Insulating-glass plants move finished units standing on edge, from the line to racks and on to frames. Vacuum can grip only the near pane. The panes behind it must not hang on the edge seal, which creeps. We build lifting gear for such plants and need a crane-hung vacuum lifter for upright insulating glass that one operator can set, steer and release.

We expect to sell 20 a year, each built to order. It is a premium product: safe handling and long service matter more than price. It works indoors, in glass dust, several shifts a day. We are steel fabricators with a small machine shop. Injection moulds can't be paid back at this volume, and our deburring drum takes pieces only up to 300 mm long.

| Need | Target or limit |
|---|---|
| Payload | 1000 kg |
| Own mass, for the customers' cranes | 350 kg at most |
| Units at full load | 2.2 to 3.5 m wide, 1.2 to 3.0 m tall, up to 60 mm thick |
| Grip on the near pane | twice the payload; losing one vacuum system or the mains must not drop the glass |
| Structure (EN 13155) | twice the payload without yielding |
| Lean of the racks | 6°, to be matched empty and full; change-over within 15 s from the controls |
| Free gap under the glass on the racks | 25 mm |
| Crane hook seat above the floor, parked | 2.7 m at most |
| Width at any setting | 3.6 m at most |
| Operator's hands from the glass while steering | 0.9 m at least |
| Hand force for settings under load | 100 N at most |
| Supply from the crane | 230 V, 50 Hz, 400 W running |

# The design

## Two ways to hold one unit

The near pane can hang on suction, but the others need support from below. So I size two cases separately: pads carrying all 1000 kg, and supports under the lower edge carrying all of it. Two supports take 4.9 kN each. With a lifter of about 295 kg, the hook carries 1295 kg, or 12.7 kN.

| Choice | Option | At the limit | Result |
|---|---|---|---|
| Far panes | suction only | their weight hangs on the edge seals | out |
| | two feet under the edge | 4.9 kN each | taken |
| Foot height | tube pinned in holes | can't be raised under load to share the weight | out |
| | hydraulic legs | hoses must follow sliding legs with 887 mm of stroke | out |
| | hand crank, worm and rack | locks itself, needs no supply | taken |
| Balance | counterweight | 1295 kg × 0.15 m = 194 kg at 1 m; about 490 kg in all | out |
| | moving suspension | 255 mm of travel | taken |

## Eight pads, two circuits

A 350 mm pad seals to a radius of 167 mm, or 0.088 m². At 65 kPa it pulls 5.7 kN. With a friction of 0.5 it carries 2.85 kN. Eight carry 22.8 kN, 2.3 times the payload; six would give only 1.7. Lifting is blocked below 65 kPa.

Four pads belong to each circuit, spread over the glass. One circuit alone still holds 1.16 times the payload, and the feet are a second hold. Each mast is welded shut as a vacuum tank of 2.4 l (52 × 52 × 883 mm). Check valves and bistable valves keep the vacuum when the mains fails; a battery keeps display and horn alive.

## One beam, everything slides on it

Four crossbars and two leg carriages slide on a 3 m beam and latch into holes 80 mm apart. Set widest, a leg stands 1205 mm from the middle and the nearest clamp at 228 mm: 4905 N × 977 mm = 4.8 kN·m. The 60 × 80 × 8 tube, less its corners and a latch hole, sees about 145 MPa, and about 300 MPa at twice the payload with the legs' weight. With a 5 mm wall it would then see more than 355 MPa and yield.

Set closest, the outer pads end 945 mm from the middle, so a unit 1.9 m wide still takes all eight. A cock shuts off any pad beside a smaller pane.

## Feet in a 25 mm gap

Each foot pushes a 15 mm tongue with 6 mm of rubber under the glass: 21 mm. The load lies 185 mm beyond the tongue's guides, so a bar 100 wide sees 4905 × 185 / 3750 = 242 MPa. S355 would yield at twice that; I use 42CrMo4 at 30 HRC, which yields at about 650 MPa. The rubber is 70 mm long and covers a 60 mm unit.

The leg tube carries 4905 N × 308 mm between glass and rack: about 120 MPa in 50 × 50 × 6.

The rack needs 4905 N × 15 mm = 73.6 N·m at its pinion. The 24-tooth wheel passes this on as 2445 N at the worm. Thread and collar friction then ask about 12 N·m, or 70 N on a 178 mm crank; sliding friction in the leg adds to it. With the feet lowest, collar and upper pads are 327 mm apart and press with 4905 × 308 / 327 = 4.6 kN each; at a friction of 0.2 the crank then asks about 96 N, and about 108 N with the rack's pads and the leg's own 30 kg. The lead angle, 4.8°, lies below the friction angle of about 7°, so the worm holds the load. The wheel's teeth are throated round the worm to bear along lines, because a straight wheel would touch it at points.

## The hook can't go over the glass

With the feet lowest, a 3 m unit reaches 1413 mm above the beam's middle and the load pin sits at 1348 mm. The glass must pass behind the suspension. Even with the pads pressed fully back, the eye stops 135 mm in front of the glass face, and the trolley's rear edge 11 mm in front.

The rail hangs on four track rollers. On a 6° slope the load pushes with 12.7 × sin 6° = 1.3 kN. A 32/18 cylinder at 100 bar gives 5.5 kN even in its weaker direction, pulling; load-holding valves are its brake. If the trolley is left at its front stop under full load, the two 60 × 60 × 4 masts see about 140 MPa.

Judged by eye alone, a full load lifted at the empty setting would swing towards the operator as it leaves the rack. So a laser in the cylinder's plate reads the trolley's place, and the pin in the sling weighs what hangs on the hook and sends it by radio. The controller stops the lift once the hook bears more than the setting balances: about 295 kg at 30 mm, 1295 kg at 180 mm. The rack then still bears the glass. Lowering and shifting stay free.

## Steering from a distance

A telescopic arm, pivoted on the masts, carries the control head. A friction gas spring holds it at any angle; I estimate it stays put between 500 and 1150 N, where the arm asks 540 to 1080 N. Release needs two keys. The emergency stop cuts motion but never vents the pads.

## Pieces

| Pieces | Material | Process and what it asks |
|---|---|---|
| Plates, lugs, brackets | S355 | laser cut and welded; flat outlines; drum-deburred up to 300 mm, longer ones deburred by hand |
| Beam, masts, bars, legs | S355 tube | sawn and drilled |
| Tongues, axles, worms, pinions | 42CrMo4 | sawn or turned; pinions then toothed |
| Racks | C45 | toothed, hardened |
| Worm wheels | phosphor bronze | turned, gaps ball-milled |
| Gear cases, pad plates | 6061 | milled or turned |
| Tongue guides | 7075 | sawn, grooved |
| Slides and wear pads | acetal | turned, milled or laser cut |
| Suction cups | EPDM | pressed in a two-part mould; 160 a year |
| Head, grips, paddles | PA12 | printed from powder, no mould |
| Housing | DC01 tray, ABS cover | folded; vacuum formed |

Bought: swivel (3.15 t), measuring pin, sling (3 t), laser sensor, pull-apart plugs, cylinder, power pack, rollers, latches, gas spring, pump, valves and switchgear.

## Hoses and cables

Spiral hoses run from a distributor at each mast's foot to the pads, so that bars can slide without replumbing. Mains and crane control come down in spiral cables, which limit the swivel to about half a turn each way. A mains cable must not be the stop, and the soft sling would twist on past a stop in the swivel. So both cables end at the junction box in plugs that pull apart at about 60 N; the mains cable's copper, 3 × 1.5 mm², would tear at about 900 N. The live contacts are covered sockets on the crane's side. With either plug out the crane stops and the vacuum stays. Whether the plugs let go as easily under a slanting pull is to be tested.

## Assembly and service

Frame goes on beam, then rail on frame, with a shim for the welding error between them. The trolley enters from the front. Inner crossbar, carriage and outer crossbar slide on from each end. In the jack the wheel goes in before the worm, which is screwed through its teeth and comes out first. The jack has a grease nipple; the cover comes off with four screws.

## Check

| Target | Verdict |
|---|---|
| 1000 kg, twice without yielding | beam, masts, leg tubes and tongues pass by calculation; the other pieces are to be tested under proof load |
| Mass 350 kg | met on estimate: 295 to 312 kg; to be weighed |
| Unit sizes | met: full load from 1.9 m wide and 1.09 m tall; 3.0 m passes the suspension, with 11 mm to spare at the trolley's rear stop |
| Grip | 2.3 times, 1.16 on one circuit; friction on wet or dusty glass to be tested |
| Mains loss | vacuum is kept; holding time to be tested |
| 6° lean | estimated at trolley settings of 30 mm empty and 180 mm full; to be tested |
| Change-over 15 s | met: 150 mm at 15 mm/s = 10 s |
| 25 mm gap | met under the glass: 21 mm; the tongue's guides, at least 145 mm in front of it, reach 30 mm below its edge, so the rack must not stick out that far; question to the buyer: do any racks do so? |
| Hook seat 2.7 m | met: 2.34 m with the feet raised |
| Width 3.6 m | met: 3.20 m with the outer pads at their stops |
| Hands 0.9 m | met: 1.04 m with arm and head fully down |
| Hand force 100 N | missed: about 108 N with the feet lowest; a longer crank or slides with less friction must be worked out, then tested |
| 400 W | 15.2 A × 24 V = 365 W before supply losses; no margin: the supply must be at least 91.2% efficient, to be tested |
| Long service, several shifts a day | missed: the jack's wheel suits occasional cranking only; fatigue of the welds and the drilled beam is to be worked out from the lifts in a day, and the slides' wear in glass dust tested |
| Cost | not costed |

These weak spots stay open. A leg moves 3.9 mm a turn, so its full travel takes 226 turns; is that quick enough for the buyer? The bronze wheel suits occasional cranking only, and milling its gaps is slow. Yet the feet are cranked up under load at every lift, so it misses the long service asked for. To be worked out are the turns under load in a day and the bronze they wear off, and from these the wheel's size, how its teeth are cut and the case round it; then it must be tested for daily use. Glass above about 100 kg can't be hung plumb, only with some lean; if the buyer's lines or frames need it plumb, the suspension must change. The laser's lens must be wiped free of glass dust and the measuring pin's battery changed; if either falls silent, the lift stops. The limits of load for the settings between empty and full are to be tested.

## A worn wheel

The model that follows still lacks a wheel sized for daily cranking. That, the crank's force, the fatigue sums and the untested limits that stop the lift hold up release.

design.py (build123d, millimetres) builds the pieces and their assembly, and ends with product, the parts list, where each made piece names the folder of its shop programs. Its other words: bodies: what moves as one, the first standing still; joins: how the copies of a body hold; joints: a tree, each at 0 in the pose drawn; stops: copies that meet at the end of a range; loops: pins that close a linkage; couples: gears, screws, belts and cables; springs: their two ends; cables: drawn only; order: each copy with the way it comes from, and how far; show: about six seconds of the product at work; stands: false if it is held, hung or bolted down; mounted: what a wall, door or bench holds; carries: the load of its use; yearly: how many are made in a year; spec: the ratings, loads, sizes and flows of such a product; drives: what moves each axis; tools: tool points with their payload. Part 1 of 5:

FILE: design.py
"""Crane-hung vacuum lifter for upright insulating glass: eight pads, two support legs, 1000 kg."""
import math
from functools import cache

from build123d import *

# X runs along the beam, Y towards the glass. Heights count from the middle of the beam.

PAYLOAD_KG = 1000  # 125 kg a pad
CORNER = 1.5  # outer corner radius of a hollow section, in walls
EDGE_BREAK = 0.5  # chamfer on the ends and holes of tubes, where a hand meets them
G18, G14 = 9.73, 13.16  # major diameters of the pipe threads G1/8 and G1/4 (ISO 228)
PITCH = {3: 0.5, 4: 0.7, 5: 0.8, 6: 1, 8: 1.25, 10: 1.5, 12: 1.75, 16: 1.5, 20: 2.5, 22: 1.5, G18: 0.907, G14: 1.337}
CLEAR = {3: 3.4, 4: 4.5, 5: 5.5, 6: 6.6, 8: 9, 10: 11, 12: 13.5}

# Beam
BEAM_L, BEAM_W, BEAM_H, BEAM_WALL = 3000, 60, 80, 8
BEAM_INDEX = [325 + 80 * k for k in range(14)]  # latch holes in the top face
BEAM_HOLE, BEAM_STOP_X = 10, 1465
PLUG_CAP = 3

# Spring latch
LATCH_PIN, LATCH_HOLE, LATCH_THREAD, LATCH_GRIP, LATCH_STROKE, LATCH_REACH = 8, 8.5, 16, 4, 14, 17
LATCH_BOSS_D, LATCH_BOSS_H, LATCH_SEAT = 26, 12, 22

# Frame
MAST, MAST_WALL, MAST_X, MAST_Y = 60, 4, 180, -25
MAST_FOOT_T, MAST_FOOT_W, MAST_FOOT_Y = 12, 150, (-98, 52)
MAST_Z = BEAM_H / 2 + MAST_FOOT_T
MAST_FRONT = MAST_Y - MAST / 2
BEAM_U_X = 48
TOP, TOP_WALL, TOP_L, TOP_Z = 70, 5, 490, 970
MAST_L = TOP_Z - TOP / 2 - MAST_Z
TOP_ARM_L, FLANGE_T, FLANGE_W = 193, 12, 136
BRACKET_PAD_W, BRACKET_PAD_T, BRACKET_FOOT_H, RAIL_SHIM_T, TOP_U_X = 200, 12, 108, 3, (62, 86)
ARM_FLANGE_Y = MAST_Y - TOP / 2 - TOP_ARM_L
FLANGE_PINS = [(-56, 0), (56, 0)]
FLANGE_SCREWS = [(x, y) for x, _ in FLANGE_PINS for y in (-19, 19)]
CABLE_WAY, CABLE_EXIT, GROMMET_HOLE = 26, 55, 22
STRAP_L, STRAP_W, STRAP_T = 330, 30, 6
PACK_X, PACK_Y, PACK_D, PACK_SHELF_T, PACK_SCREW_X = -55, -152, 74, 12, -66
PACK_SCREWS = (-16, 16)
TIE_Z, HOSE = (230, 510), 8

# Rail and trolley
RAIL_TOP, RAIL_IN, RAIL_WEB_T, RAIL_FLANGE_T, RAIL_SLOT = 1165, 41, 8, 12, 12
RAIL_OUT = RAIL_IN + RAIL_WEB_T
RAIL_REAR, RAIL_FRONT = MAST_Y + TOP / 2 + BRACKET_PAD_T + RAIL_SHIM_T, -612
FORK_Y, FORK_T, FORK_TOP = ARM_FLANGE_Y - FLANGE_T, 15, 1140
RAIL_WINDOWS = [(-345, 1118), (-440, 1118), (-535, 1118), (-540, 1082)]
EAR_W, EAR_Z, EAR_SCREWS = 20, (1062, 1140), (1076, 1126)
STOP_L, STOP_H, STOP_SCREWS = 60, 25, [(x, y) for x in (-26, 26) for y in (-15, 15)]
EYE_Y, SHIFT = -275, (-45, 210)
ROLLER_D, ROLLER_BORE, ROLLER_W, ROLLER_Y, ROLLER_X = 47, 20, 25, 66, 11  # track roller NATR 20 PP
ROLLER_Z = RAIL_TOP - RAIL_FLANGE_T - ROLLER_D / 2
HANGER_T, DECK_T, DECK_W, DECK_Z, DECK_Y = 20, 12, 2 * RAIL_OUT + 14, 1203, (-206, 124)
TROLLEY_SIDE_T, BOSS_D, BOSS_H, EYE_THREAD, LOAD_PIN_Z = 8, 60, 30, 20, 1348
SLIDE_BLOCK_Y, SLIDE_BLOCK_L, SLIDE_BLOCK_H, SLIDE_SCREW_Z = (-188, 106), 30, 37, 1186
SLIDE_KEY_W, SLIDE_KEY_H = 2 * RAIL_SLOT - 1.5, 11
SHIFT_EYE_UP, SHIFT_EYE_D, SHIFT_EYE_L = 70, 18, 50  # laser above the cylinder, aimed at the hanger's front edge
CYLINDER_Z, CYLINDER_L, CYLINDER_D, CYLINDER_ROD, CYLINDER_SCREW_X = 1052, 320, 42, 18, 16
ROD_LUG_Y, ROD_LUG_HOLE, ROD_NECK, ROD_WASHER_D, ROD_WASHER_T, ROD_FLOAT = (56, 84), 17, 12, 30, 4, 0.1  # the rod floats sideways in its lug
BOX_W, BOX_H, BOX_D, BOX_LID = 124, 96, 34, 7
BOX_SCREWS, BOX_EARTH = [(-30, -22), (30, 22)], (30, -22)
EARTH_WAY, EARTH_WASHER_T, EARTH_LUG_T, EARTH_LUG_REACH, EARTH_LUG_H = (20, 12), 0.5, 0.8, 7.5, 12
LID_SCREWS = [(x, y) for x in (-54, 54) for y in (-40, 40)]

# Crossbars and pads
BAR_X = (-1170, -450, 450, 1170)
BAR, BAR_WALL, BAR_L, BAR_Z = 40, 3, 577, 45
BAR_INDEX = [215 + 50 * k for k in range(7)]
BAR_STOP_Z = 600
CHEEK_T, CHEEK_H, CHEEK_SHOULDER, SLEEVE_PLAY, SLEEVE_WALL = 6, 90, (42, 50), 1, 4
LINER_T, LINER_PLAY, LINER_SCREWS, COUNTERSINK = 6, 0.3, [(x, y) for x in (-31, 31) for y in (-52, 52)], 11.2
TAB_L, TAB_W, TAB_Z, BAR_LATCH_X = 35, 40, 46, 45
PAD_Z = ((465, -265), (215, -265), (215, -265), (465, -465))
HOLDER, HOLDER_WALL, HOLDER_L, HOLDER_PLATE, HOLDER_T = 50, 4, 80, 96, 6
PAD_D, PAD_PLATE_D, PAD_T, PAD_BEAD, PAD_DEPTH = 350, 280, 16, 1, 25
SEAL_STRETCH, LIP_LEAD, CHANNELS, CHANNEL_W, CHANNEL_DEPTH = 1.5, 3, 12, 4, 2
MAT_T, MAT_PORT, RIB_W, RIB_R = 3, 15, 8, (96, 66, 36)
PAD_SCREWS = [(x, y) for x in (-37, 37) for y in (-37, 37)]
PAD_PORT, PAD_GUIDE_L, PAD_FLOAT = 83, 30, 7
PAD_GUIDE_D, PAD_GUIDE_HEAD, PAD_GUIDE_HEAD_T = 12, 18, 2
PAD_Y = HOLDER / 2 + PAD_GUIDE_L
SPRING_D, SPRING_WIRE, SPRING_FREE = 28, 2.5, 40
GLASS_L, GLASS_H, GLASS_T, GLASS_X = 2850, 1640, 10, 20

# Leg carriages
LEG_X, LEG_Y = (-805, 805), -140
CARRIAGE_L, CARRIAGE_H, CARRIAGE_T, BRIDGE_T, WEAR_GAP, SIDE_GAP = 276, 200, 8, 6, 6, 4
WEAR_D, SIDE_WEAR_D, WEAR_T, SIDE_WEAR_T, WEAR_STUD, WEAR_X = 38, 64, 5.6, SIDE_GAP - 0.15, 12, 105
CARRIAGE_Y, CARRIAGE_Z = BEAM_W / 2 + SIDE_GAP, BEAM_H / 2 + WEAR_GAP
CARRIAGE_EDGE = CARRIAGE_Z + BRIDGE_T + 1
TOP_ROLLER_X, TOP_ROLLER_Z, TOP_PIN_L = 114, (BEAM_H + ROLLER_D) / 2, 90
SIDE_ROLLER_D, SIDE_ROLLER_BORE, SIDE_ROLLER_W, SIDE_ROLLER_X, SIDE_ROLLER_Z, SIDE_PIN_L = 16, 5, 12, 36, 22, 50  # track roller NATR 5 PP
SADDLE_W, SADDLE_H, SADDLE_T, LEG_U_Z, SLEEVE_LUG = 116, 190, 10, (-84, -63, 63, 84), (50, 30)
HANDLE_D, HANDLE_R, HANDLE_X, HANDLE_Z, HANDLE_LEAN, HANDLE_RUNS = 16, 28, 120, 86, 50, (32, 56)

# Legs
LEG, LEG_WALL, LEG_L, LEG_Z = 70, 4, 1340, -480
LEG_HOLE, LEG_HOLE_AT = 22, 22
LEG_TUBE, LEG_TUBE_WALL, LEG_TUBE_L, LEG_PAD_Z = 50, 6, 1440, 1412
LEG_PAD_T, LEG_SHIM_T, SEAM_GROOVE = 4.6, 1, (8, 1.5)
COLLAR, COLLAR_T, COLLAR_SCREW_Z = 86, 14, 7
MODULE, TEETH, WHEEL_D, WHEEL_W, WHEEL_Z = 2.5, 24, 67, 19.2, -352
PINION_TEETH, PINION_SHIFT, WHEEL_SQUARE = 12, 0.4, 17
WORM_D, WORM_PLAY, WORM_THREAD = 30, 0.25, (-12.8, 17)
HELIX, RACK_PITCH = math.degrees(math.asin(MODULE / WORM_D)), math.pi * MODULE
LEAD = RACK_PITCH / math.cos(math.radians(HELIX))
WHEEL_R, PINION_R = LEAD * TEETH / 2 / math.pi, MODULE * PINION_TEETH / 2
WORM_DROP = WHEEL_R + WORM_D / 2
RACK_X, RACK_FRONT = -25, PINION_R + (PINION_SHIFT - 1) * MODULE  # from the wheel's centre
RACK_PAD_D, RACK_PAD_T, RACK_PADS = 20, 3, [(RACK_X, -20), (RACK_X, 20)]
RACK, RACK_L, RACK_PLAIN, RACK_PIN_Y, RACK_PIN_END = 20, 1160, (65, 45), 2, 20
RACK_STOP, RACK_STOP_Y, RACK_STOP_WALL, RACK_STOP_L = (30, 40), 5, 4, 60
JOURNAL, BUSH_D, BUSH_L, BUSH_FLANGE, BUSH_FLANGE_T, RUN = 16, 20, 12, 26, 2, 0.05
CASE_W, CASE_D, CASE_Z, CASE_BACK = 48, 83, (-69, 48), RACK_FRONT + RACK + RACK_PAD_T + 0.2
CASE_LEFT, CASE_FRONT = RACK_X - CASE_W / 2, CASE_BACK - CASE_D
WHEEL_ROOM, WHEEL_FLOOR, PINION_ROOM, WORM_ROOM, BUSH_SEAT, WORM_SEAT = 68, -11, 39, 37, 12, 15
SEAT_T, CAP_T, CAP_SPIGOT, CAP_SCREW, CAP_RELIEF = 10, 8, 4, 18, (24, 0.5)
CASE_SCREWS, CASE_DOWELS = [(17, 40), (-42, 38), (-42, -58)], [(-42, -35), (17, -40)]
LONG_SCREW, *CAP_SCREWS = [(x, z - WORM_DROP) for x in (CAP_SCREW, -CAP_SCREW) for z in (-CAP_SCREW, CAP_SCREW)]
CASE_NOTCH_Y = CASE_BACK - 61
WHEEL_COVER_D, WHEEL_COVER_T, NIPPLE_AT = 86, 4, (0, 24)
WHEEL_COVER_SCREWS = [(-35, -15), (-35, 15), (28, -26), (28, 26)]
WHEEL_Y = -LEG / 2 - SEAT_T - CASE_BACK
RACK_Y = WHEEL_Y + RACK_FRONT + RACK / 2
SQUARE, SQUARE_Z, HUB_D, HUB_L = 11, (58, 80.2), 30, 22
CRANK_R, CRANK_D, CRANK_BEND, CRANK_LEAN, CRANK_START, CRANK_GRIP_L, CRANK_ANGLE = 178, 14, 28, 22, 10, 105, (127, 37)

# Feet
FOOT_Z, FOOT_T, FOOT_W, FOOT_Y = -785, 10, 160, (-235, 65)
FOOT_CHEEK_T, FOOT_CHEEK_H, SHELF_TOP, SHELF_T = 6, 160, 131, 10
RACK_Z = FOOT_Z + SHELF_TOP
GUIDE_W, GUIDE_H, GUIDE_LIP, GUIDE_SCREW_X, GUIDE_SCREW_Y = 55, 35, 9, 66, (-130, -43, 43, 100, 130)
TONGUE_W, TONGUE_T, TONGUE_Y, TONGUE_PLAY, TONGUE = 100, 15, (-310, 265), 0.6, (-110, 45)
TONGUE_Z = FOOT_Z - FOOT_T - GUIDE_H + GUIDE_LIP
SUPPORT_L, SUPPORT_T, KNOB_Y, KNOB_L = 70, 6, -218, 50
TONGUE_STOP_Y = KNOB_Y + 5 + 6.5 - TONGUE[0]
FOOT_GRIP, FOOT_GRIP_IN, FOOT_GRIP_X = (200, 64, 29), 30, 30
BEAM_HEIGHT = GUIDE_H + FOOT_T - FOOT_Z  # the feet just touch the floor

# Guide arm: lengths count from its pivot
ARM_X, ARM_PIVOT, ARM_SLOPE, ARM_SWING, ARM_EXTEND = 212, (-100, 370), 20, 30, 200
BRACKET_W, BRACKET_H, BRACKET_T, BRACKET_Z, BRACKET_U_Z, LUG_T = 90, 160, 8, 395, 65, 12
UPPER, UPPER_WALL, PIVOT_BLOCK, UPPER_END = 35, 2.5, (-18, 22), 900
LOWER, LOWER_WALL, LOWER_AT, CROSS_AT, CROSS_WALL = 40, 2, (430, 945), 846, 3
ARM_LATCH_AT = LOWER_AT[0] + HOLDER_L / 2
ARM_STOP_D, ARM_STOP_L, ARM_STOP_AT, ARM_REST_AT = 40, 36, 90, 62
DUCT_W, DUCT_H, DUCT_T, DUCT_AT, DUCT_HOLE_AT = 36, 24, 2, (240, CROSS_AT - LOWER / 2), 400
HANDLEBAR_D, HANDLEBAR_AT, HANDLEBAR_LEAN, HANDLEBAR_R, HANDLEBAR_RUNS, HANDLEBAR_GRIP_L = 18, 915, 36, 45, (62, 250), 115
STRUT_X, STRUT_FOOT, STRUT_AT = -168, (-100, 220), 222
STRUT_PIN_L, STRUT_THREAD_L = 12, 11  # shoulder screw ISO 7379 8 x 12 M6
HEAD_TILT, NECK_TAIL, NECK_L, HEAD_LUG_T, FRICTION_T = 30, 20, 158, 6, 1.5
NECK_REACH = NECK_TAIL * math.cos(math.radians(HEAD_TILT)) + UPPER / 2 * math.sin(math.radians(HEAD_TILT))
NECK_AT = CROSS_AT + LOWER / 2 + NECK_REACH

# Control head: lengths count from its rear end
HEAD_AT, HEAD_WALL, HEAD_PARTING, HEAD_L, NOSE_L, NOSE_GROOVES = 63, 3, -15, 262, 35, (-18, -6, 6, 18)
SPINE = [(0, 28, -28, 26), (60, 42, -48, 28), (140, 45, -60, 24), (220, 45, -64, 16), (HEAD_L, 43, -60, 11)]  # along, half width, bottom, top
WING = [(20, 18, 186, -50, 21), (60, 30, 180, -48, 20), (105, 54, 169, -44, 16), (142, 82, 160, -39, 9), (168, 104, 152, -34, 3)]  # across, rear, front, bottom, top
KEY_PANEL, KEY_TILT, KEY_X, KEY_CUT = (100, -128, 6), (17, 9), (-26, 0, 26), (13, 28)
GRIP_D, GRIP_TANG_L, GRIP_TANG_W, GRIP_TANG_Z = 31, 30, 24, (-23, -11)
GRIP_PATH = [(168.4, -128, -15), (194, -148, -20), (184, -194, -33), (152, -222, -35), (110, -226, -22), (76, -225, -15)]
PADDLE_AT, PADDLE_X, PADDLE_W, PADDLE_SHAFT, PADDLE_SWING = 211, 47, 28, 8, 25
STOP_BUTTON_AT = 96
NECK_SCREWS = (22, 56)
GRIP_PIN_AT, GRIP_PIN_X, GRIP_PIN_D, GRIP_PIN_L = -GRIP_PATH[-1][1], 22, 10, 70
SHELL_SCREWS = [(side * x, y) for side in (-1, 1) for x, y in ((56, -70), (28, -190), (28, -243), (118, -83))]
GRIP_SCREWS = [(side * x, GRIP_PATH[0][1]) for side in (-1, 1) for x in (145, 160)]
CORD_X, CORD_AT, CORD_Z, CORD_SCREW, HEAD_CABLE = -8, 122, -41, 11, 9
CORD_SCREWS = [(CORD_X + side * CORD_SCREW, -CORD_AT) for side in (-1, 1)]
TERMINAL_AT, TERMINAL_Z, SENSOR_Z, SENSOR_SCREW = 150, -44, -36, 22
TERMINAL_SCREWS, SENSOR_SCREWS = [(x, -TERMINAL_AT) for x in (-25, 25)], [(0, y - PADDLE_AT) for y in (-SENSOR_SCREW, SENSOR_SCREW)]

# Housing: across, up and out from the middle of the tray's back
TRAY_W, TRAY_H, TRAY_D, TRAY_T, TRAY_R, HOUSING_Z = 432, 254, 52, 2, 2, 706
TRAY_SCREWS = [(x, y) for x in (-72, 72) for y in (-112, 112)]
COVER_W, COVER_H, COVER_AT, COVER_D, COVER_SIDE, COVER_PANEL, COVER_WALL = 446, 268, 46, 170, 85, 200, 3
COVER_DRAFT, COVER_R, RECESS_W, RECESS_DEPTH = 3, 13, 46, 5
PILLAR_X, PANEL_BAR_Y, PANEL_BAR = 62, 22, (140, 15, 6)
PILLARS = [(x, y) for x in (-PILLAR_X, PILLAR_X) for y in (-88, 79)]
PANEL_SCREWS = [(x, PANEL_BAR_Y) for x in (-PILLAR_X, PILLAR_X)]
SIDE_PLUG_AT, SIDE_PLUG_HOLE = (80, 45), 12
VENTS, VENT_OUT, VENT_W, VENT_L, GASKET_W, GASKET_T = range(-150, 91, 12), 26, 4, 24, 10, 5
PILLAR_FLATS, COVER_HOLE, BUTTON_HOLE, DISPLAY_R = 13, 8, 22.4, 3
PILLAR_L = COVER_AT + COVER_D - COVER_WALL - TRAY_T
DISPLAY_AT, DISPLAY_CUT, HORN_AT = (0, -39), 92, (0, 82)  # panel cut-out 92 x 92 (IEC 61554)
TANK_PORT = (185, 110)
GLAND_OUT, TOP_GLANDS, LOW_GLANDS, SWITCH_AT = 31, (135, 165, 105), (128, 158, 188), (75, 27)
PUMP_AT, PUMP_SCREWS = (-148, 0), [(x, y) for x in (-40, 40) for y in (-72, 72)]
VALVE_AT, VALVE_BLOCK, GALLERY_Z, GALLERY_D, BRANCH_D = [(-24, -12), (24, -12)], (36, 90, 28), 12, 7, 5.5
VALVE_BLOCK_SCREWS, VALVE_SCREWS, VALVE_PORT, BLOCK_PORT = [(-12, -39), (12, 39)], [(-12, 0), (12, 0)], 9, 27
BATTERY_AT, BATTERY_SCREWS = (0, 92), [(-50, 0), (50, 0)]
DIN_AT, DIN_L, DIN_SCREWS = (138, 15), 144, ((-66, 0), (66, 0))  # top-hat rail 35 x 7.5 (EN 60715)
SUPPLY_X, BREAKER_X, CONTACTOR_X, EARTH_BLOCK_X, EARTH_AT, FRAME_EARTH = 103, 137, 170, 199, (200, -32), (92, 112)
SHORT_DIN_AT, SHORT_DIN_L, SHORT_DIN_SCREWS, RELAY_X, STARTER_X = (-71, -15), 50, ((-15, 0), (15, 0)), -82.5, -59.5
BOARD_AT, BOARD_W, BOARD_H, BOARD_T, BOARD_LIFT = (145, -85), 120, 64, 1.6, 8
BOARD_SCREWS = [(x, y) for x in (-55, 55) for y in (-27, 27)] + [(-14, 27), (-7, -13)]
BOARD_PLUGS = {"supply": (-42, 23), "pump": (-30, 24), "battery": (-53, 8), "valve A": (0, 25), "valve B": (13, 25), "contactor": (27, 25), "horn": (41, 25),
               "sensor A": (-27, -22), "sensor B": (-14, -22), "display": (1, -22), "head": (29.5, -22), "crane": (55, 14.5), "safety": (55, -8)}
DISTRIBUTOR, DISTRIBUTOR_Y, GALLERIES, OUTLET_X, DISTRIBUTOR_SCREW_X = (70, 30, 52), -80, (21, 40), 12, 22

UP, DOWN, RIGHT, LEFT, BACK, FRONT = (0, 0, 1), (0, 0, -1), (1, 0, 0), (-1, 0, 0), (0, 1, 0), (0, -1, 0)
SIDES = (-1, 1)
CUT = Mode.SUBTRACT


# ---------------------------------------------------------------- features

def at(x=0, y=0, z=0, up=UP, along=None):
    """A place whose own z points along `up`, and its own x along `along`."""
    return Location(Plane((x, y, z), x_dir=along or (BACK if abs(up[0]) == 1 else RIGHT), z_dir=up))


def polar(length, degrees):
    return Vector(length * math.cos(math.radians(degrees)), length * math.sin(math.radians(degrees)))


def rectangle(x0, x1, y0, y1, r=0):
    with BuildSketch() as sketch, Locations(((x0 + x1) / 2, (y0 + y1) / 2)):
        RectangleRounded(x1 - x0, y1 - y0, r) if r else Rectangle(x1 - x0, y1 - y0)
    return sketch.sketch


def centred(w, h, r=0):
    return rectangle(-w / 2, w / 2, -h / 2, h / 2, r)


def outline(points, r=0):
    """A polygon; a point's third number, or else r, rounds that corner."""
    turn = sum(a[0] * b[1] - b[0] * a[1] for a, b in zip(points, [*points[1:], points[0]]))
    with BuildSketch() as sketch:
        Polygon(*[p[:2] for p in (points if turn > 0 else points[::-1])], align=None)
        for p in points:
            if radius := p[2] if len(p) > 2 else r:
                fillet(sketch.vertices().sort_by_distance((*p[:2], 0))[0], radius)
    return sketch.sketch


def mirrored(half):
    """The corners of an outline that is symmetric about its y axis, from those of its right half."""
    return [*half, *[(-p[0], *p[1:]) for p in half[::-1]]]


def hollow_section(w, h, wall):
    return centred(w, h, CORNER * wall) - centred(w - 2 * wall, h - 2 * wall, (CORNER - 1) * wall)


def hexagon(flats):
    with BuildSketch() as sketch:
        RegularPolygon(flats / 2, 6, major_radius=False)
    return sketch.sketch


def slot(x, y, length, width, angle=0):
    with BuildSketch() as sketch, Locations((x, y)):
        SlotOverall(length, width, rotation=angle)
    return sketch.sketch


def raise_up(sketch, z0, z1, mode=Mode.ADD, plane=Plane.XY):
    extrude(plane.offset(z0) * sketch, amount=z1 - z0, dir=plane.z_dir, mode=mode)


def turn(*profile, mode=Mode.ADD):
    """Revolves (radius, z) corners about z."""
    revolve(Plane.XZ * outline(profile), Axis.Z, mode=mode)


def rod(way, d, length, *starts, mode=Mode.ADD):
    with Locations(*[at(*start, up=way) for start in starts]):
        Cylinder(d / 2, length, align=(Align.CENTER, Align.CENTER, Align.MIN), mode=mode)


def drill(way, d, depth, *mouths):
    rod(way, d, depth, *mouths, mode=CUT)


def drill_sunk(way, d, depth, *mouths):
    """Holes with a countersunk mouth."""
    drill(way, d, depth, *mouths)
    with Locations(*[at(*mouth, up=way) for mouth in mouths]):
        Cone(d / 2 + EDGE_BREAK, d / 2, EDGE_BREAK, align=(Align.CENTER, Align.CENTER, Align.MIN), mode=CUT)


def pierce(d, *points):
    """Holes right through, along z."""
    drill(UP, d, 600, *[(x, y, -300) for x, y in points])


def core(d):
    """The tap drill for thread d."""
    return round((d - PITCH[d]) * 20) / 20


def tap(way, d, depth, *mouths):
    """Blind threads, with the drilled hole that runs on beyond them."""
    drill(way, d, depth, *mouths)
    drill(way, core(d), depth + math.ceil(3.2 * PITCH[d]) / 2, *mouths)


def bent(start, heading, toward, *moves):
    """The centre line of a bent rod. Moves: ("feed", length), ("turn", degrees), ("bend", degrees, radius)."""
    here, heading, toward, edges = Vector(start), Vector(heading), Vector(toward), []
    for move, size, *radius in moves:
        if move == "feed":
            edges.append(Edge.make_line(here, here + heading * size))
        elif move == "turn":
            toward = toward.rotate(Axis((0, 0, 0), heading), size)
        else:
            about, spoke = Axis((0, 0, 0), heading.cross(toward)), toward * -radius[0]
            edges.append(Edge.make_three_point_arc(*[here - spoke + spoke.rotate(about, size * k / 2) for k in range(3)]))
            heading, toward = heading.rotate(about, size), toward.rotate(about, size)
        here = edges[-1] @ 1
    return Wire(edges)


def sweep_round(path, d):
    sweep(Face(Wire.make_circle(d / 2, Plane(path @ 0, z_dir=path % 0))), path)


# ---------------------------------------------------------------- beam and frame

@cache
def make_beam():
    """With the legs set widest it bears twice the rated load at about 300 MPa, and three times without a plastic hinge."""
    with BuildPart() as beam:
        raise_up(hollow_section(BEAM_W, BEAM_H, BEAM_WALL), -BEAM_L / 2, BEAM_L / 2, plane=Plane.YZ)
        drill_sunk(DOWN, BEAM_HOLE, BEAM_WALL, *[(side * x, 0, BEAM_H / 2) for side in SIDES for x in BEAM_INDEX])
        drill(BACK, 8, BEAM_WALL, *[(side * BEAM_STOP_X, -BEAM_W / 2, 0) for side in SIDES])
    return beam.part


@cache
def make_mast(side):
    """Welded shut at both ends, it is the vacuum tank of one circuit"""
    with BuildPart() as mast:
        extrude(hollow_section(MAST, MAST, MAST_WALL), amount=MAST_L)
        drill(BACK, G18, MAST_WALL, (side * (TANK_PORT[0] - MAST_X), -MAST / 2, HOUSING_Z + TANK_PORT[1] - MAST_Z))
    return mast.part


BEAM_U_SPAN = BEAM_W + 12.4
BEAM_U_HOLES = [(x * BEAM_U_X, y * BEAM_U_SPAN / 2) for x in SIDES for y in SIDES]


@cache
def make_mast_foot():
    with BuildPart() as foot:
        extrude(rectangle(-MAST_FOOT_W / 2, MAST_FOOT_W / 2, *MAST_FOOT_Y, 8), amount=MAST_FOOT_T)
        pierce(CLEAR[12], *BEAM_U_HOLES)
        pierce(CLEAR[6], *[(side * DISTRIBUTOR_SCREW_X, DISTRIBUTOR_Y) for side in SIDES])
    return foot.part


@cache
def make_top_bar():
    with BuildPart() as bar:
        raise_up(hollow_section(TOP, TOP, TOP_WALL), -TOP_L / 2, TOP_L / 2, plane=Plane.YZ)
        drill(BACK, 20, TOP_WALL, *[(side * MAST_X, -TOP / 2, 14) for side in SIDES])
    return bar.part


@cache
def make_top_arm():
    with BuildPart() as arm:
        extrude(hollow_section(TOP, TOP, TOP_WALL), amount=TOP_ARM_L)
        drill(LEFT, GROMMET_HOLE, TOP_WALL, (TOP / 2, 0, CABLE_EXIT))  # way out for the mains cable
    return arm.part


@cache
def make_arm_flange():
    with BuildPart() as flange:
        extrude(centred(FLANGE_W, TOP, 6), amount=FLANGE_T)
        pierce(CLEAR[10], *FLANGE_SCREWS)
        pierce(10, *FLANGE_PINS)
        pierce(CABLE_WAY, (0, 0))
    return flange.part


@cache
def make_bracket_pad():
    with BuildPart() as pad:
        extrude(centred(BRACKET_PAD_W, TOP - 4, 6), amount=BRACKET_PAD_T)
    return pad.part


TOP_U_SPAN = TOP + 10.4
TOP_U_HOLES = [(side * x, y * TOP_U_SPAN / 2) for side in SIDES for x in TOP_U_X for y in SIDES]


@cache
def make_rail_shim():
    """Takes up the gap between the welded frame and the welded rail: cut from sheet of 1 to 5 to suit"""
    with BuildPart() as shim:
        extrude(centred(BRACKET_PAD_W, BRACKET_FOOT_H, 6), amount=RAIL_SHIM_T)
        pierce(CLEAR[10], *TOP_U_HOLES)
    return shim.part


@cache
def make_housing_strap():
    """Spans the masts behind the tray"""
    with BuildPart() as strap:
        extrude(centred(STRAP_L, STRAP_W, 3), amount=STRAP_T)
        pierce(6, *[(x, 0) for x, y in TRAY_SCREWS if y > 0])
        pierce(4, (FRAME_EARTH[0], 0))
    return strap.part


@cache
def make_pack_shelf():
    with BuildPart() as shelf:
        extrude(rectangle(PACK_X - 35, 20, -30, 30, 5), amount=PACK_SHELF_T)
        pierce(CLEAR[8], *[(PACK_SCREW_X, y) for y in PACK_SCREWS])
    return shelf.part


@cache
def make_strut_lug():
    reach = MAST_FRONT - STRUT_FOOT[0]
    with BuildPart() as lug:
        extrude(outline([(reach, -35), (reach, 5), (-10, 10, 6), (-10, -8, 6)]), amount=8)
        pierce(6, (0, 0))
    return lug.part


# ---------------------------------------------------------------- rail and trolley

@cache
def make_rail_web():
    """Drawn along the rail and down from its top."""
    fork = FORK_Y - FORK_T
    corners = [(RAIL_REAR, RAIL_TOP - RAIL_FLANGE_T), (RAIL_FRONT, RAIL_TOP - RAIL_FLANGE_T), (RAIL_FRONT, EAR_Z[0]), (fork - 85, EAR_Z[0], 20),
               (fork - 55, 1020, 10), (fork, 1020), (fork, 1100), (RAIL_REAR, 1100)]
    with BuildPart() as web:
        extrude(outline([(y, z - RAIL_TOP, *r) for y, z, *r in corners]), amount=RAIL_WEB_T)
        for k, (y, z) in enumerate(RAIL_WINDOWS):
            raise_up(slot(y, z - RAIL_TOP, *((62, 26) if k < 3 else (42, 16))), 0, RAIL_WEB_T, CUT)
        pierce(16, (fork - 38, 1080 - RAIL_TOP), (fork - 38, 1040 - RAIL_TOP))
    return web.part


STOP_MIDDLE = EYE_Y + SHIFT[0] + DECK_Y[0] - STOP_L / 2


@cache
def make_rail_flange(side):
    with BuildPart() as flange:
        extrude(rectangle(*sorted((side * RAIL_SLOT, side * RAIL_OUT)), RAIL_FRONT, RAIL_REAR), amount=RAIL_FLANGE_T)
        pierce(8, *[(x, STOP_MIDDLE + y) for x, y in STOP_SCREWS if x * side > 0])
    return flange.part


@cache
def make_front_fork():
    """Carries the rail, and lets trolley and piston rod pass between its prongs."""
    top, w = FORK_TOP - TOP_Z, FLANGE_W / 2
    with BuildPart() as fork:
        extrude(outline(mirrored([(w, -TOP / 2, 6), (w, top, 6), (RAIL_OUT, top), (RAIL_OUT, 1100 - TOP_Z), (RAIL_IN, 1100 - TOP_Z), (RAIL_IN, TOP / 2 + 7, 8)])), amount=FORK_T)
        pierce(10, *FLANGE_SCREWS, *FLANGE_PINS)
        pierce(4, *BOX_SCREWS, BOX_EARTH)
        pierce(CABLE_WAY, (0, 0))
    return fork.part


@cache
def make_rear_bracket():
    """The hanger stops on it, and the rear slide block's key passes through its notch."""
    foot, h, w, top = BRACKET_PAD_W / 2, BRACKET_FOOT_H / 2, FLANGE_W / 2, RAIL_TOP - TOP_Z
    with BuildPart() as bracket:
        extrude(outline(mirrored([(foot, -h, 6), (foot, h, 6), (w, h, 8), (w, FORK_TOP - TOP_Z, 10), (RAIL_OUT + 2, FORK_TOP - TOP_Z, 3), (RAIL_OUT + 2, top, 3),
                                  (RAIL_SLOT, top), (RAIL_SLOT, top - RAIL_FLANGE_T)])), amount=FLANGE_T)
        pierce(CLEAR[10], *TOP_U_HOLES)
        pierce(CABLE_WAY, (0, CYLINDER_Z - TOP_Z))  # clears the piston rod's nut
    return bracket.part


@cache
def make_rail_ear():
    with BuildPart() as ear:
        extrude(rectangle(-EAR_W / 2, EAR_W / 2, 0, EAR_Z[1] - EAR_Z[0]), amount=FLANGE_T)
        pierce(8, *[(0, z - EAR_Z[0]) for z in EAR_SCREWS])
    return ear.part


CYLINDER_PLATE_SCREWS = [(side * (RAIL_OUT + EAR_W / 2), z - CYLINDER_Z) for side in SIDES for z in EAR_SCREWS]


@cache
def make_cylinder_plate():
    w = RAIL_OUT + EAR_W + 2
    with BuildPart() as plate:
        extrude(outline(mirrored([(30, -26), (w, 8), (w, EAR_Z[1] - CYLINDER_Z)]), 8), amount=FLANGE_T)
        pierce(CLEAR[8], *CYLINDER_PLATE_SCREWS, *[(side * CYLINDER_SCREW_X, 0) for side in SIDES])
        pierce(SHIFT_EYE_D, (0, SHIFT_EYE_UP))
    return plate.part


@cache
def make_stop_block():
    """The trolley's two sides stop on it."""
    with BuildPart() as block:
        extrude(centred(DECK_W + 2 * TROLLEY_SIDE_T, STOP_H), amount=STOP_L / 2, both=True)
        drill(FRONT, CLEAR[8], STOP_H, *[(x, STOP_H / 2, y) for x, y in STOP_SCREWS])
    return block.part


@cache
def make_hanger():
    """Drawn along the rail from the eye, and up from the rollers' axles."""
    top, low, lug, rear = DECK_Z - ROLLER_Z, -30, CYLINDER_Z - 16 - ROLLER_Z, RAIL_REAR - EYE_Y - SHIFT[1]
    with BuildPart() as hanger:
        extrude(outline([(-90, top), (-90, low + 2, 15), (ROD_LUG_Y[0], low + 2, 10), (ROD_LUG_Y[0], lug, 3), (ROD_LUG_Y[1], lug, 3), (ROD_LUG_Y[1], low - 10, 20), (rear, low, 20), (rear, top)]), amount=HANGER_T)
        pierce(ROLLER_BORE, *[(side * ROLLER_Y, 0) for side in SIDES])
        drill(RIGHT, ROD_LUG_HOLE, ROD_LUG_Y[1] - ROD_LUG_Y[0], (ROD_LUG_Y[0], CYLINDER_Z - ROLLER_Z, HANGER_T / 2))
    return hanger.part


@cache
def make_trolley_deck():
    with BuildPart() as deck:
        extrude(rectangle(-DECK_W / 2, DECK_W / 2, *DECK_Y), amount=DECK_T)
    return deck.part


@cache
def make_trolley_side():
    front, rear = DECK_Y
    with BuildPart() as side:
        extrude(outline([(front, DECK_T), (front, -34, 5), (-10, -34, 10), (10, -58, 10), (rear, -58, 5), (rear, DECK_T)]), amount=TROLLEY_SIDE_T)
        for y, length in ((-140, 44), (-62, 70)):
            raise_up(slot(y, -15, length, 18), 0, TROLLEY_SIDE_T, CUT)
        pierce(CLEAR[6], *[(y, SLIDE_SCREW_Z - DECK_Z) for y in SLIDE_BLOCK_Y])
    return side.part


@cache
def make_eye_boss():
    with BuildPart() as boss:
        turn((0, 0), (BOSS_D / 2, 0), (BOSS_D / 2, BOSS_H - 1), (BOSS_D / 2 - 1, BOSS_H), (0, BOSS_H))
        pierce(EYE_THREAD, (0, 0))
    return boss.part


CLIP_AT, CLIP_T, CLIP_GROOVE = ROLLER_X + ROLLER_W, 1.2, (19, 1.3)
AXLE_R, AXLE_END, AXLE_LEAD = ROLLER_BORE / 2 + 0.006, CLIP_AT + 3.5, 0.7


@cache
def make_roller_axle():
    """Bearing seats 20 m5, grooves for circlips DIN 471"""
    r, floor, flank = AXLE_R, CLIP_GROOVE[0] / 2, CLIP_AT + CLIP_GROOVE[1]
    half = [(r, CLIP_AT), (floor, CLIP_AT), (floor, flank), (r, flank), (r, AXLE_END - AXLE_LEAD), (r - AXLE_LEAD, AXLE_END), (0, AXLE_END)]
    with BuildPart() as axle:
        turn(*half, *[(x, -z) for x, z in half[::-1]])
    return axle.part


@cache
def make_slide_block():
    """Its key guides the trolley in the rail's slot, and it bears on the rail while the sling is slack"""
    half = DECK_W / 2 - 0.1
    with BuildPart() as block:
        raise_up(centred(SLIDE_BLOCK_L, SLIDE_BLOCK_H), -half, half)
        raise_up(Pos(0, -(SLIDE_BLOCK_H + SLIDE_KEY_H) / 2) * centred(SLIDE_BLOCK_L, SLIDE_KEY_H), -SLIDE_KEY_W / 2, SLIDE_KEY_W / 2)
        for side in SIDES:
            tap((0, 0, -side), 6, 14, (0, SLIDE_SCREW_Z - (DECK_Z - SLIDE_BLOCK_H / 2), side * half))
    return block.part


# ---------------------------------------------------------------- crossbars and pads

SLEEVE_W, SLEEVE_H = BEAM_W + 2 * SLEEVE_PLAY, BEAM_H + 2 * SLEEVE_PLAY


@cache
def make_half_bar():
    with BuildPart() as bar:
        extrude(hollow_section(BAR, BAR, BAR_WALL), amount=BAR_L)
        for side in SIDES:
            drill_sunk((-side, 0, 0), LATCH_HOLE, BAR_WALL, *[(side * BAR / 2, 0, z - BAR_Z) for z in BAR_INDEX])
        drill(BACK, 6, BAR_WALL, (0, -BAR / 2, BAR_STOP_Z - BAR_Z))
    return bar.part


@cache
def make_beam_sleeve():
    with BuildPart() as sleeve:
        extrude(hollow_section(SLEEVE_W + 2 * SLEEVE_WALL, SLEEVE_H + 2 * SLEEVE_WALL, SLEEVE_WALL), amount=BAR / 2, both=True)
    return sleeve.part


@cache
def make_sleeve_cheek():
    x, y = CHEEK_SHOULDER
    with BuildPart() as cheek:
        extrude(outline(mirrored([(BAR / 2, -CHEEK_H), (x, -y), (x, y), (BAR / 2, CHEEK_H)]), 4), amount=CHEEK_T)
        extrude(centred(SLEEVE_W, SLEEVE_H, 2), amount=CHEEK_T, mode=CUT)
        pierce(5, *LINER_SCREWS)
    return cheek.part


@cache
def make_sleeve_liner():
    """The crossbar slides on two of these, cut to suit its beam; under a heavy pane they give, and the cheeks bear"""
    x, y = CHEEK_SHOULDER
    notch, sunk = TAB_W / 2 + 2.5, (COUNTERSINK - CLEAR[5]) / 2
    with BuildPart() as liner:
        extrude(outline(mirrored([(x - 6, -y - 12, 4), (x, -y, 4), (x, y, 4), (x - 6, y + 12, 4), (notch, y + 12, 2), (notch, TAB_Z - 0.5, 1)])), amount=LINER_T)
        extrude(centred(BEAM_W + 2 * LINER_PLAY, BEAM_H + 2 * LINER_PLAY, CORNER * BEAM_WALL), amount=LINER_T, mode=CUT)
        pierce(CLEAR[5], *LINER_SCREWS)
        with Locations(*[(*screw, LINER_T - sunk / 2) for screw in LINER_SCREWS]):
            Cone(CLEAR[5] / 2, COUNTERSINK / 2, sunk, mode=CUT)
    return liner.part


@cache
def make_latch_tab():
    root = BAR / 2 + CHEEK_T - BAR_LATCH_X
    with BuildPart() as tab:
        extrude(outline([(root, -TAB_W / 2), (root + TAB_L, -TAB_W / 2, 5), (root + TAB_L, TAB_W / 2, 5), (root, TAB_W / 2)]), amount=CHEEK_T)
        pierce(LATCH_SEAT, (0, 0))
    return tab.part


@cache
def make_latch_sleeve():
    with BuildPart() as sleeve:
        extrude(hollow_section(HOLDER, HOLDER, HOLDER_WALL), amount=HOLDER_L / 2, both=True)
        drill(RIGHT, LATCH_SEAT, HOLDER_WALL, (-HOLDER / 2, 0, 0))
    return sleeve.part


LATCH_BOSS_PROFILE = [(LATCH_SEAT / 2 - 0.6, -LATCH_GRIP), (LATCH_SEAT / 2 - 0.1, 0.5 - LATCH_GRIP), (LATCH_SEAT / 2 - 0.1, 0), (LATCH_BOSS_D / 2, 0), (LATCH_BOSS_D / 2, LATCH_BOSS_H)]


@cache
def make_latch_boss():
    """Welded into a thin wall, it gives a latch one diameter of thread"""
    with BuildPart() as boss:
        turn((0, -LATCH_GRIP), *LATCH_BOSS_PROFILE, (0, LATCH_BOSS_H))
        pierce(LATCH_THREAD, (0, 0))
    return boss.part


@cache
def make_holder_plate():
    with BuildPart() as plate:
        extrude(centred(HOLDER_PLATE, HOLDER_PLATE, 5), amount=HOLDER_T)
        pierce(PAD_GUIDE_D + 0.5, *PAD_SCREWS)
        pierce(SPRING_D + 2, (0, 0))
    return plate.part


PAD_GUIDE_TOP = PAD_GUIDE_L + PAD_GUIDE_HEAD_T
PAD_GUIDE_PROFILE = [(PAD_GUIDE_D / 2 - 0.3, 0), (PAD_GUIDE_D / 2, 0.3), (PAD_GUIDE_D / 2, PAD_GUIDE_L), (PAD_GUIDE_HEAD / 2, PAD_GUIDE_L), (PAD_GUIDE_HEAD / 2, PAD_GUIDE_TOP)]


@cache
def make_pad_guide():
    """Screwed down on the pad's plate, it slides in the holder and carries the glass"""
    with BuildPart() as guide:
        turn((0, 0), *PAD_GUIDE_PROFILE, (0, PAD_GUIDE_TOP))
        pierce(CLEAR[6], (0, 0))
    return guide.part


@cache
def make_pad_spring():
    """Pushes the pad towards the glass"""
    with BuildPart() as spring:
        rod(UP, SPRING_D, PAD_GUIDE_L, (0, 0, 0))
        pierce(SPRING_D - 2 * SPRING_WIRE, (0, 0))
    return spring.part


PAD_STEP, SEAL_R = PAD_T - 2, PAD_PLATE_D / 2
PAD_RIM = [(SEAL_R - PAD_BEAD, 0), (SEAL_R - PAD_BEAD, PAD_STEP), (SEAL_R, PAD_STEP), (SEAL_R, PAD_T)]


@cache
def make_pad_plate():
    with BuildPart() as plate:
        turn((0, 0), *PAD_RIM, (0, PAD_T))
        tap(UP, 6, 10.5, *[(x, y, 0) for x, y in [*PAD_SCREWS, (0, 0)]])
        pierce(G14, (PAD_PORT, PAD_PORT))
    return plate.part


SEAL_BORE, RING_TOP = SEAL_R - SEAL_STRETCH, PAD_DEPTH - LIP_LEAD
SEAL_BACK = [(0, PAD_T), (SEAL_BORE, PAD_T), (SEAL_BORE, PAD_STEP), (SEAL_BORE - PAD_BEAD, PAD_STEP), (SEAL_BORE - PAD_BEAD, 0.5),
             (SEAL_R + 9, 0.5), (SEAL_R + 12, 3), (SEAL_R + 13, 12), (PAD_D / 2 - 0.5, PAD_DEPTH - 3), (PAD_D / 2, PAD_DEPTH)]
SEAL_FRONT = [(PAD_D / 2 - 8, PAD_DEPTH), (SEAL_R + 10, PAD_DEPTH - 6), (SEAL_R + 4, PAD_DEPTH - 6), (SEAL_R + 1, RING_TOP), (SEAL_R - 14, RING_TOP)]
MAT_TOP = PAD_T + MAT_T
SEAL_RIBS = [(r + way * (RIB_W / 2 + (z == MAT_TOP)), z) for r in RIB_R for way, z in ((1, MAT_TOP), (1, RING_TOP), (-1, RING_TOP), (-1, MAT_TOP))]
SEAL_MAT = [(SEAL_R - 15, MAT_TOP), *SEAL_RIBS, (RIB_W + 1, MAT_TOP), (RIB_W, RING_TOP), (0, RING_TOP)]


@cache
def make_pad_seal():
    """Stretched over the plate's rim. The lip seals; ring and ribs leave the glass 26 mm of span at most, so a 4 mm pane sees under 3 MPa; channels lead the vacuum through them."""
    with BuildSketch() as channels, PolarLocations((SEAL_R + 26) / 2, CHANNELS):
        Rectangle(SEAL_R - 14, CHANNEL_W)
    with BuildPart() as seal:
        turn(*SEAL_BACK, *SEAL_FRONT, *SEAL_MAT)
        raise_up(channels.sketch, RING_TOP - CHANNEL_DEPTH, RING_TOP, CUT)
        pierce(MAT_PORT, (PAD_PORT, PAD_PORT))
    return seal.part


# ---------------------------------------------------------------- leg carriages

HANDLE_HOLES = [(x * HANDLE_X, y * HANDLE_Z) for x in SIDES for y in SIDES]
WEAR_HOLES = [(side * WEAR_X, 0) for side in SIDES]
LEG_U_SPAN = LEG + 8.4
LEG_U_HOLES = [(side * LEG_U_SPAN / 2, z) for side in SIDES for z in LEG_U_Z]
CHEEK_REACH = -LEG_Y - LEG / 2 - SADDLE_T - CARRIAGE_Y - CARRIAGE_T
SIDE_PINS, SIDE_PIN_HOLE = [(side * SIDE_ROLLER_X, -CARRIAGE_EDGE, CARRIAGE_T / 2) for side in SIDES], SIDE_PIN_L + 0.5


def carriage_seats(top):
    """In either plate: the wear pads' holes, the top rollers' pins, and windows for the two side rollers with their pins' holes"""
    pierce(WEAR_STUD, *WEAR_HOLES)
    pierce(ROLLER_BORE, *[(side * TOP_ROLLER_X, top * TOP_ROLLER_Z) for side in SIDES])
    for x, _, _ in SIDE_PINS:
        raise_up(Pos(x, -SIDE_ROLLER_Z) * centred(SIDE_ROLLER_D + 2, SIDE_ROLLER_W + 0.6, 1), 0, CARRIAGE_T, CUT)
    drill(BACK, SIDE_ROLLER_BORE, SIDE_PIN_HOLE, *SIDE_PINS)


@cache
def make_carriage_front():
    """Notched between the cheeks, so that a straight socket reaches the leg's nuts from behind."""
    w, h = CARRIAGE_L / 2, CARRIAGE_H / 2
    quarter = [(50, CARRIAGE_EDGE, 4), (50, h, 2), (62, h, 4), (62, 60, 12), (100, 60, 12), (100, h, 6), (w, h, 8)]
    with BuildPart() as plate:
        extrude(outline(mirrored([*quarter, *[(x, -y, r) for x, y, r in quarter[::-1]]])), amount=CARRIAGE_T)
        pierce(CLEAR[10], *HANDLE_HOLES)
        carriage_seats(1)
    return plate.part


@cache
def make_carriage_back():
    """Drawn upside down."""
    w, ear_x, ear_y = CARRIAGE_L / 2, TOP_ROLLER_X - 20, -TOP_ROLLER_Z - 15.5
    with BuildPart() as plate:
        extrude(outline(mirrored([(w, CARRIAGE_EDGE), (w, ear_y), (ear_x, ear_y), (ear_x, -CARRIAGE_EDGE)]), 6), amount=CARRIAGE_T)
        carriage_seats(-1)
    return plate.part

@cache
def make_carriage_bridge():
    with BuildPart() as bridge:
        extrude(centred(CARRIAGE_L, 2 * CARRIAGE_Y), amount=BRIDGE_T)
        pierce(WEAR_STUD, *WEAR_HOLES)
    return bridge.part


@cache
def make_top_bridge():
    """Its notches keep the top rollers in the middle of their pins"""
    w, notch_x, notch_y = CARRIAGE_L / 2, TOP_ROLLER_X - ROLLER_D / 2, ROLLER_W / 2 + 0.3
    with BuildPart() as bridge:
        extrude(outline(mirrored([(w, -CARRIAGE_Y), (w, -notch_y), (notch_x, -notch_y, 2), (notch_x, notch_y, 2), (w, notch_y), (w, CARRIAGE_Y)])), amount=BRIDGE_T)
        pierce(LATCH_SEAT, (0, 0))
    return bridge.part


@cache
def make_carriage_cheek():
    with BuildPart() as cheek:
        extrude(rectangle(0, CHEEK_REACH, -SADDLE_H / 2, SADDLE_H / 2), amount=CHEEK_T)
        pierce(130, (CHEEK_REACH + 38, 0))
    return cheek.part


@cache
def make_saddle():
    with BuildPart() as saddle:
        extrude(centred(SADDLE_W, SADDLE_H, 3), amount=SADDLE_T)
        pierce(CLEAR[8], *LEG_U_HOLES)
    return saddle.part


STUD_R, STUD_L = WEAR_STUD / 2 + 0.05, 5
STUD_PROFILE = [(STUD_R - 0.5, -STUD_L), (STUD_R, 0.5 - STUD_L), (STUD_R, 0)]


@cache
def make_wear_pad(d, t):
    """Its stud is pressed into a reamed hole, and what it bears on keeps it there. The wide ones are faced to suit their beam,
    and take the twist of the glass, which lifts the side rollers off"""
    with BuildPart() as pad:
        turn((0, -STUD_L), *STUD_PROFILE, (d / 2, 0), (d / 2, t - 1), (d / 2 - 1, t), (0, t))
    return pad.part


@cache
def make_leg_pad():
    """Lies on shims of 0 to 2 that suit it to the sleeve's bore; the groove clears the sleeve's weld bead"""
    with BuildPart() as pad:
        add(make_wear_pad(WEAR_D, LEG_PAD_T))
        raise_up(centred(SEAM_GROOVE[0], WEAR_D), LEG_PAD_T - SEAM_GROOVE[1], LEG_PAD_T, CUT)
    return pad.part


HANDLE_BENDS = [("feed", HANDLE_RUNS[0]), ("bend", HANDLE_LEAN, HANDLE_R), ("feed", HANDLE_RUNS[1]), ("turn", 90), ("bend", 90, HANDLE_R),
                ("feed", 2 * (HANDLE_Z - HANDLE_R)), ("bend", 90, HANDLE_R), ("feed", HANDLE_RUNS[1]), ("turn", -90), ("bend", HANDLE_LEAN, HANDLE_R), ("feed", HANDLE_RUNS[0])]
HANDLE_START, HANDLE_TAP = ((0, -HANDLE_Z, 0), UP, RIGHT), 16


@cache
def make_loop_handle():
    with BuildPart() as handle:
        sweep_round(bent(*HANDLE_START, *HANDLE_BENDS), HANDLE_D)
        tap(UP, 10, HANDLE_TAP, *[(0, side * HANDLE_Z, 0) for side in SIDES])
    return handle.part


# ---------------------------------------------------------------- legs

@cache
def make_leg_sleeve():
    with BuildPart() as sleeve:
        extrude(hollow_section(LEG, LEG, LEG_WALL), amount=LEG_L)
        chamfer(sleeve.edges().group_by(Axis.Z)[-1], EDGE_BREAK)
        for x, y, _ in (RIGHT, LEFT, BACK, FRONT):
            drill_sunk((-x, -y, 0), LEG_HOLE, LEG_WALL, (x * LEG / 2, y * LEG / 2, LEG_L - LEG_HOLE_AT))
        drill(RIGHT, 4, LEG, (-LEG / 2, 0, COLLAR_SCREW_Z))
    return sleeve.part


@cache
def make_sleeve_lug():
    """Sits on the saddle's top edge and hangs the leg's load on it"""
    with BuildPart() as lug:
        extrude(centred(*SLEEVE_LUG, 3), amount=SADDLE_T)
    return lug.part


@cache
def make_gear_seat():
    w, low, top = CASE_W / 2, CASE_Z[0] - 2, CASE_Z[1]
    with BuildPart() as seat:
        extrude(outline([(CASE_LEFT - 1, low), (w + 1, low), (w + 1, -54), (w - 1, -46), (w - 1, top), (CASE_LEFT - 1, top)], 3), amount=SEAT_T)
        pierce(6, *CASE_SCREWS, LONG_SCREW, *CASE_DOWELS)
        pierce(WEAR_STUD, *RACK_PADS)
    return seat.part


COLLAR_OUTSIDE, COLLAR_SEAT, COLLAR_BORE = (COLLAR, COLLAR, 8), (LEG + 1, LEG + 1, 6), (LEG_TUBE + 0.8, LEG_TUBE + 0.8, 8)


@cache
def make_leg_collar():
    with BuildPart() as collar:
        extrude(centred(*COLLAR_OUTSIDE), amount=COLLAR_T, both=True)
        raise_up(centred(*COLLAR_SEAT), 0, COLLAR_T, CUT)
        raise_up(centred(*COLLAR_BORE), -COLLAR_T, 0, CUT)
        drill(RIGHT, CLEAR[4], COLLAR, (-COLLAR / 2, 0, COLLAR_SCREW_Z))
    return collar.part


@cache
def make_leg_tube():
    with BuildPart() as tube:
        extrude(hollow_section(LEG_TUBE, LEG_TUBE, LEG_TUBE_WALL), amount=LEG_TUBE_L)
        drill(RIGHT, WEAR_STUD, LEG_TUBE, (-LEG_TUBE / 2, 0, LEG_PAD_Z))
        drill(BACK, WEAR_STUD, LEG_TUBE, (0, -LEG_TUBE / 2, LEG_PAD_Z))
    return tube.part


FLANK = math.tan(math.radians(20))
BACKLASH = 0.2
RACK_GAPS = [z for k in range(-50, 120) if RACK_PLAIN[0] < (z := WHEEL_Z - RACK_Z + k * RACK_PITCH) < RACK_L - RACK_PLAIN[1]]
RACK_PINS = (RACK_STOP_L / 2 + 10, RACK_L - RACK_PIN_END)


def tooth_gap(pitch, play):
    """Corners of the gap between straight flanks: along the pitch line, and out from it."""
    half = pitch / 4 + play / 2
    return [(way * (half + out * FLANK), out) for way, out in ((-1, -1.25 * MODULE), (1, -1.25 * MODULE), (1, 1.2 * MODULE), (-1, 1.2 * MODULE))]


@cache
def make_rack():
    gap = outline([(MODULE - RACK / 2 - out, along) for along, out in tooth_gap(RACK_PITCH, BACKLASH)])
    with BuildPart() as rack:
        extrude(centred(RACK, RACK), amount=RACK_L)
        raise_up(Sketch([Pos(0, z) * gap.face() for z in RACK_GAPS]), -RACK / 2, RACK / 2, CUT, Plane.YZ)
        tap(UP, 10, 23, (0, 0, 0))
        drill(RIGHT, 6, RACK, *[(-RACK / 2, RACK_PIN_Y, z) for z in RACK_PINS])
    return rack.part


@cache
def make_rack_stop():
    with BuildPart() as stop:
        extrude(hollow_section(*RACK_STOP, RACK_STOP_WALL), amount=RACK_STOP_L)
        drill(RIGHT, 6.2, RACK_STOP[0], (-RACK_STOP[0] / 2, RACK_PIN_Y - RACK_STOP_Y, RACK_PINS[0]))
    return stop.part


CASE_NOTCH, CASE_TAPS, DOWEL_HOLE, LONG_HOLE_STEP = (24, 24, 7), {4: 9.5, 6: 13.5}, (6.1, 12), 7.5
RACK_WAY = (RACK + 1, RACK_FRONT - 0.5)
CASE_OUTLINE = [(CASE_BACK, CASE_Z[0]), (CASE_BACK, CASE_Z[1]), (CASE_FRONT, CASE_Z[1], 30), (CASE_FRONT, CASE_Z[0])]


@cache
def make_gear_case():
    """About the wheel's centre. The worm lies below the wheel; the pinion stands beside it, with the rack behind, and widens the case by 25"""
    w, (x, z) = CASE_W / 2, CASE_SCREWS[0]
    with BuildPart() as case:
        raise_up(outline(CASE_OUTLINE), CASE_LEFT, w, plane=Plane.YZ)
        raise_up(rectangle(CASE_LEFT, -w, CASE_FRONT, CASE_NOTCH_Y), *CASE_Z, CUT)
        drill(LEFT, WHEEL_ROOM, w - WHEEL_FLOOR, (w, 0, 0))
        drill(LEFT, PINION_ROOM, w - RACK_X + BUSH_SEAT, (w, 0, 0))
        drill(LEFT, BUSH_D, w - CASE_LEFT, (w, 0, 0))
        tap(LEFT, 4, CASE_TAPS[4], *[(w, *screw) for screw in WHEEL_COVER_SCREWS])
        raise_up(rectangle(RACK_X - RACK_WAY[0] / 2, RACK_X + RACK_WAY[0] / 2, RACK_WAY[1], CASE_BACK), *CASE_Z, CUT)
        drill(BACK, WORM_ROOM, WORM_SEAT - CASE_FRONT, (0, CASE_FRONT, -WORM_DROP))
        drill(BACK, BUSH_D, CASE_D, (0, CASE_FRONT, -WORM_DROP))
        drill(BACK, CLEAR[6], CASE_D, *[(a, CASE_FRONT, b) for a, b in (*CASE_SCREWS, LONG_SCREW)])
        drill(FRONT, LONG_HOLE_STEP, CASE_D / 2, (LONG_SCREW[0], CASE_BACK, LONG_SCREW[1]))
        raise_up(Pos(x + 6, z + 6) * centred(*CASE_NOTCH), -CASE_NOTCH_Y, -CASE_FRONT, CUT, Plane.XZ)
        tap(BACK, 6, CASE_TAPS[6], *[(a, CASE_FRONT, b) for a, b in CAP_SCREWS])
        drill(FRONT, *DOWEL_HOLE, *[(a, CASE_BACK, b) for a, b in CASE_DOWELS])
    return case.part


WHEEL_COVER_PROFILE = [(15, BUSH_SEAT - CASE_W / 2), (15, -5), (WHEEL_ROOM / 2 - 0.53, -5), (WHEEL_ROOM / 2 - 0.03, -4.5), (WHEEL_ROOM / 2 - 0.03, 0),
                       (WHEEL_COVER_D / 2, 0), (WHEEL_COVER_D / 2, WHEEL_COVER_T)]


@cache
def make_wheel_cover():
    with BuildPart() as cover:
        turn((BUSH_D / 2, BUSH_SEAT - CASE_W / 2), *WHEEL_COVER_PROFILE, (BUSH_D / 2, WHEEL_COVER_T))
        pierce(CLEAR[4], *WHEEL_COVER_SCREWS)
        pierce(6, NIPPLE_AT)
    return cover.part


CAP_HOLES = [(x * CAP_SCREW, y * CAP_SCREW) for x in SIDES for y in SIDES]
CAP_OUTSIDE, CAP_PILOT = (CASE_W, CASE_W, 5), WORM_ROOM - 0.06


@cache
def make_worm_cap():
    """Of bronze: the worm's front bearing, and the face that its collar is pressed on by the load."""
    with BuildPart() as cap:
        extrude(centred(*CAP_OUTSIDE), amount=CAP_T)
        rod(DOWN, CAP_PILOT, CAP_SPIGOT, (0, 0, 0))
        pierce(JOURNAL, (0, 0))
        drill(UP, *CAP_RELIEF, (0, 0, -CAP_SPIGOT))
        pierce(CLEAR[6], *CAP_HOLES)
    return cap.part


def involute_teeth(teeth, pitch_r, shift=0):
    base, root, tip = pitch_r * math.cos(math.radians(20)), pitch_r - (1.25 - shift) * MODULE, pitch_r + (1 + shift) * MODULE
    thickness = math.pi * pitch_r / teeth + 2 * shift * MODULE * FLANK - BACKLASH
    involute = lambda r: math.degrees(math.tan(math.acos(base / r)) - math.acos(base / r))
    half = lambda r: math.degrees(thickness / (2 * pitch_r)) + involute(pitch_r) - involute(r)
    radii, step = [base + (tip - base) * k / 4 for k in range(5)], 360 / teeth
    with BuildSketch() as sketch:
        with BuildLine():
            for middle in [step * k for k in range(teeth)]:
                for way in SIDES:
                    Line(polar(root, middle + way * half(base)), polar(base, middle + way * half(base)))
                    Spline(*[polar(r, middle + way * half(r)) for r in radii])
                ThreePointArc(*[polar(tip, middle + way * half(tip)) for way in (-1, 0, 1)])
                ThreePointArc(polar(root, middle + half(base)), polar(root, middle + step / 2), polar(root, middle + step - half(base)))
        make_face()
    return sketch.sketch


JOURNAL_R, JOURNAL_LEAD, WHEEL_END = (JOURNAL - RUN) / 2, 0.6, CASE_W / 2 - 2
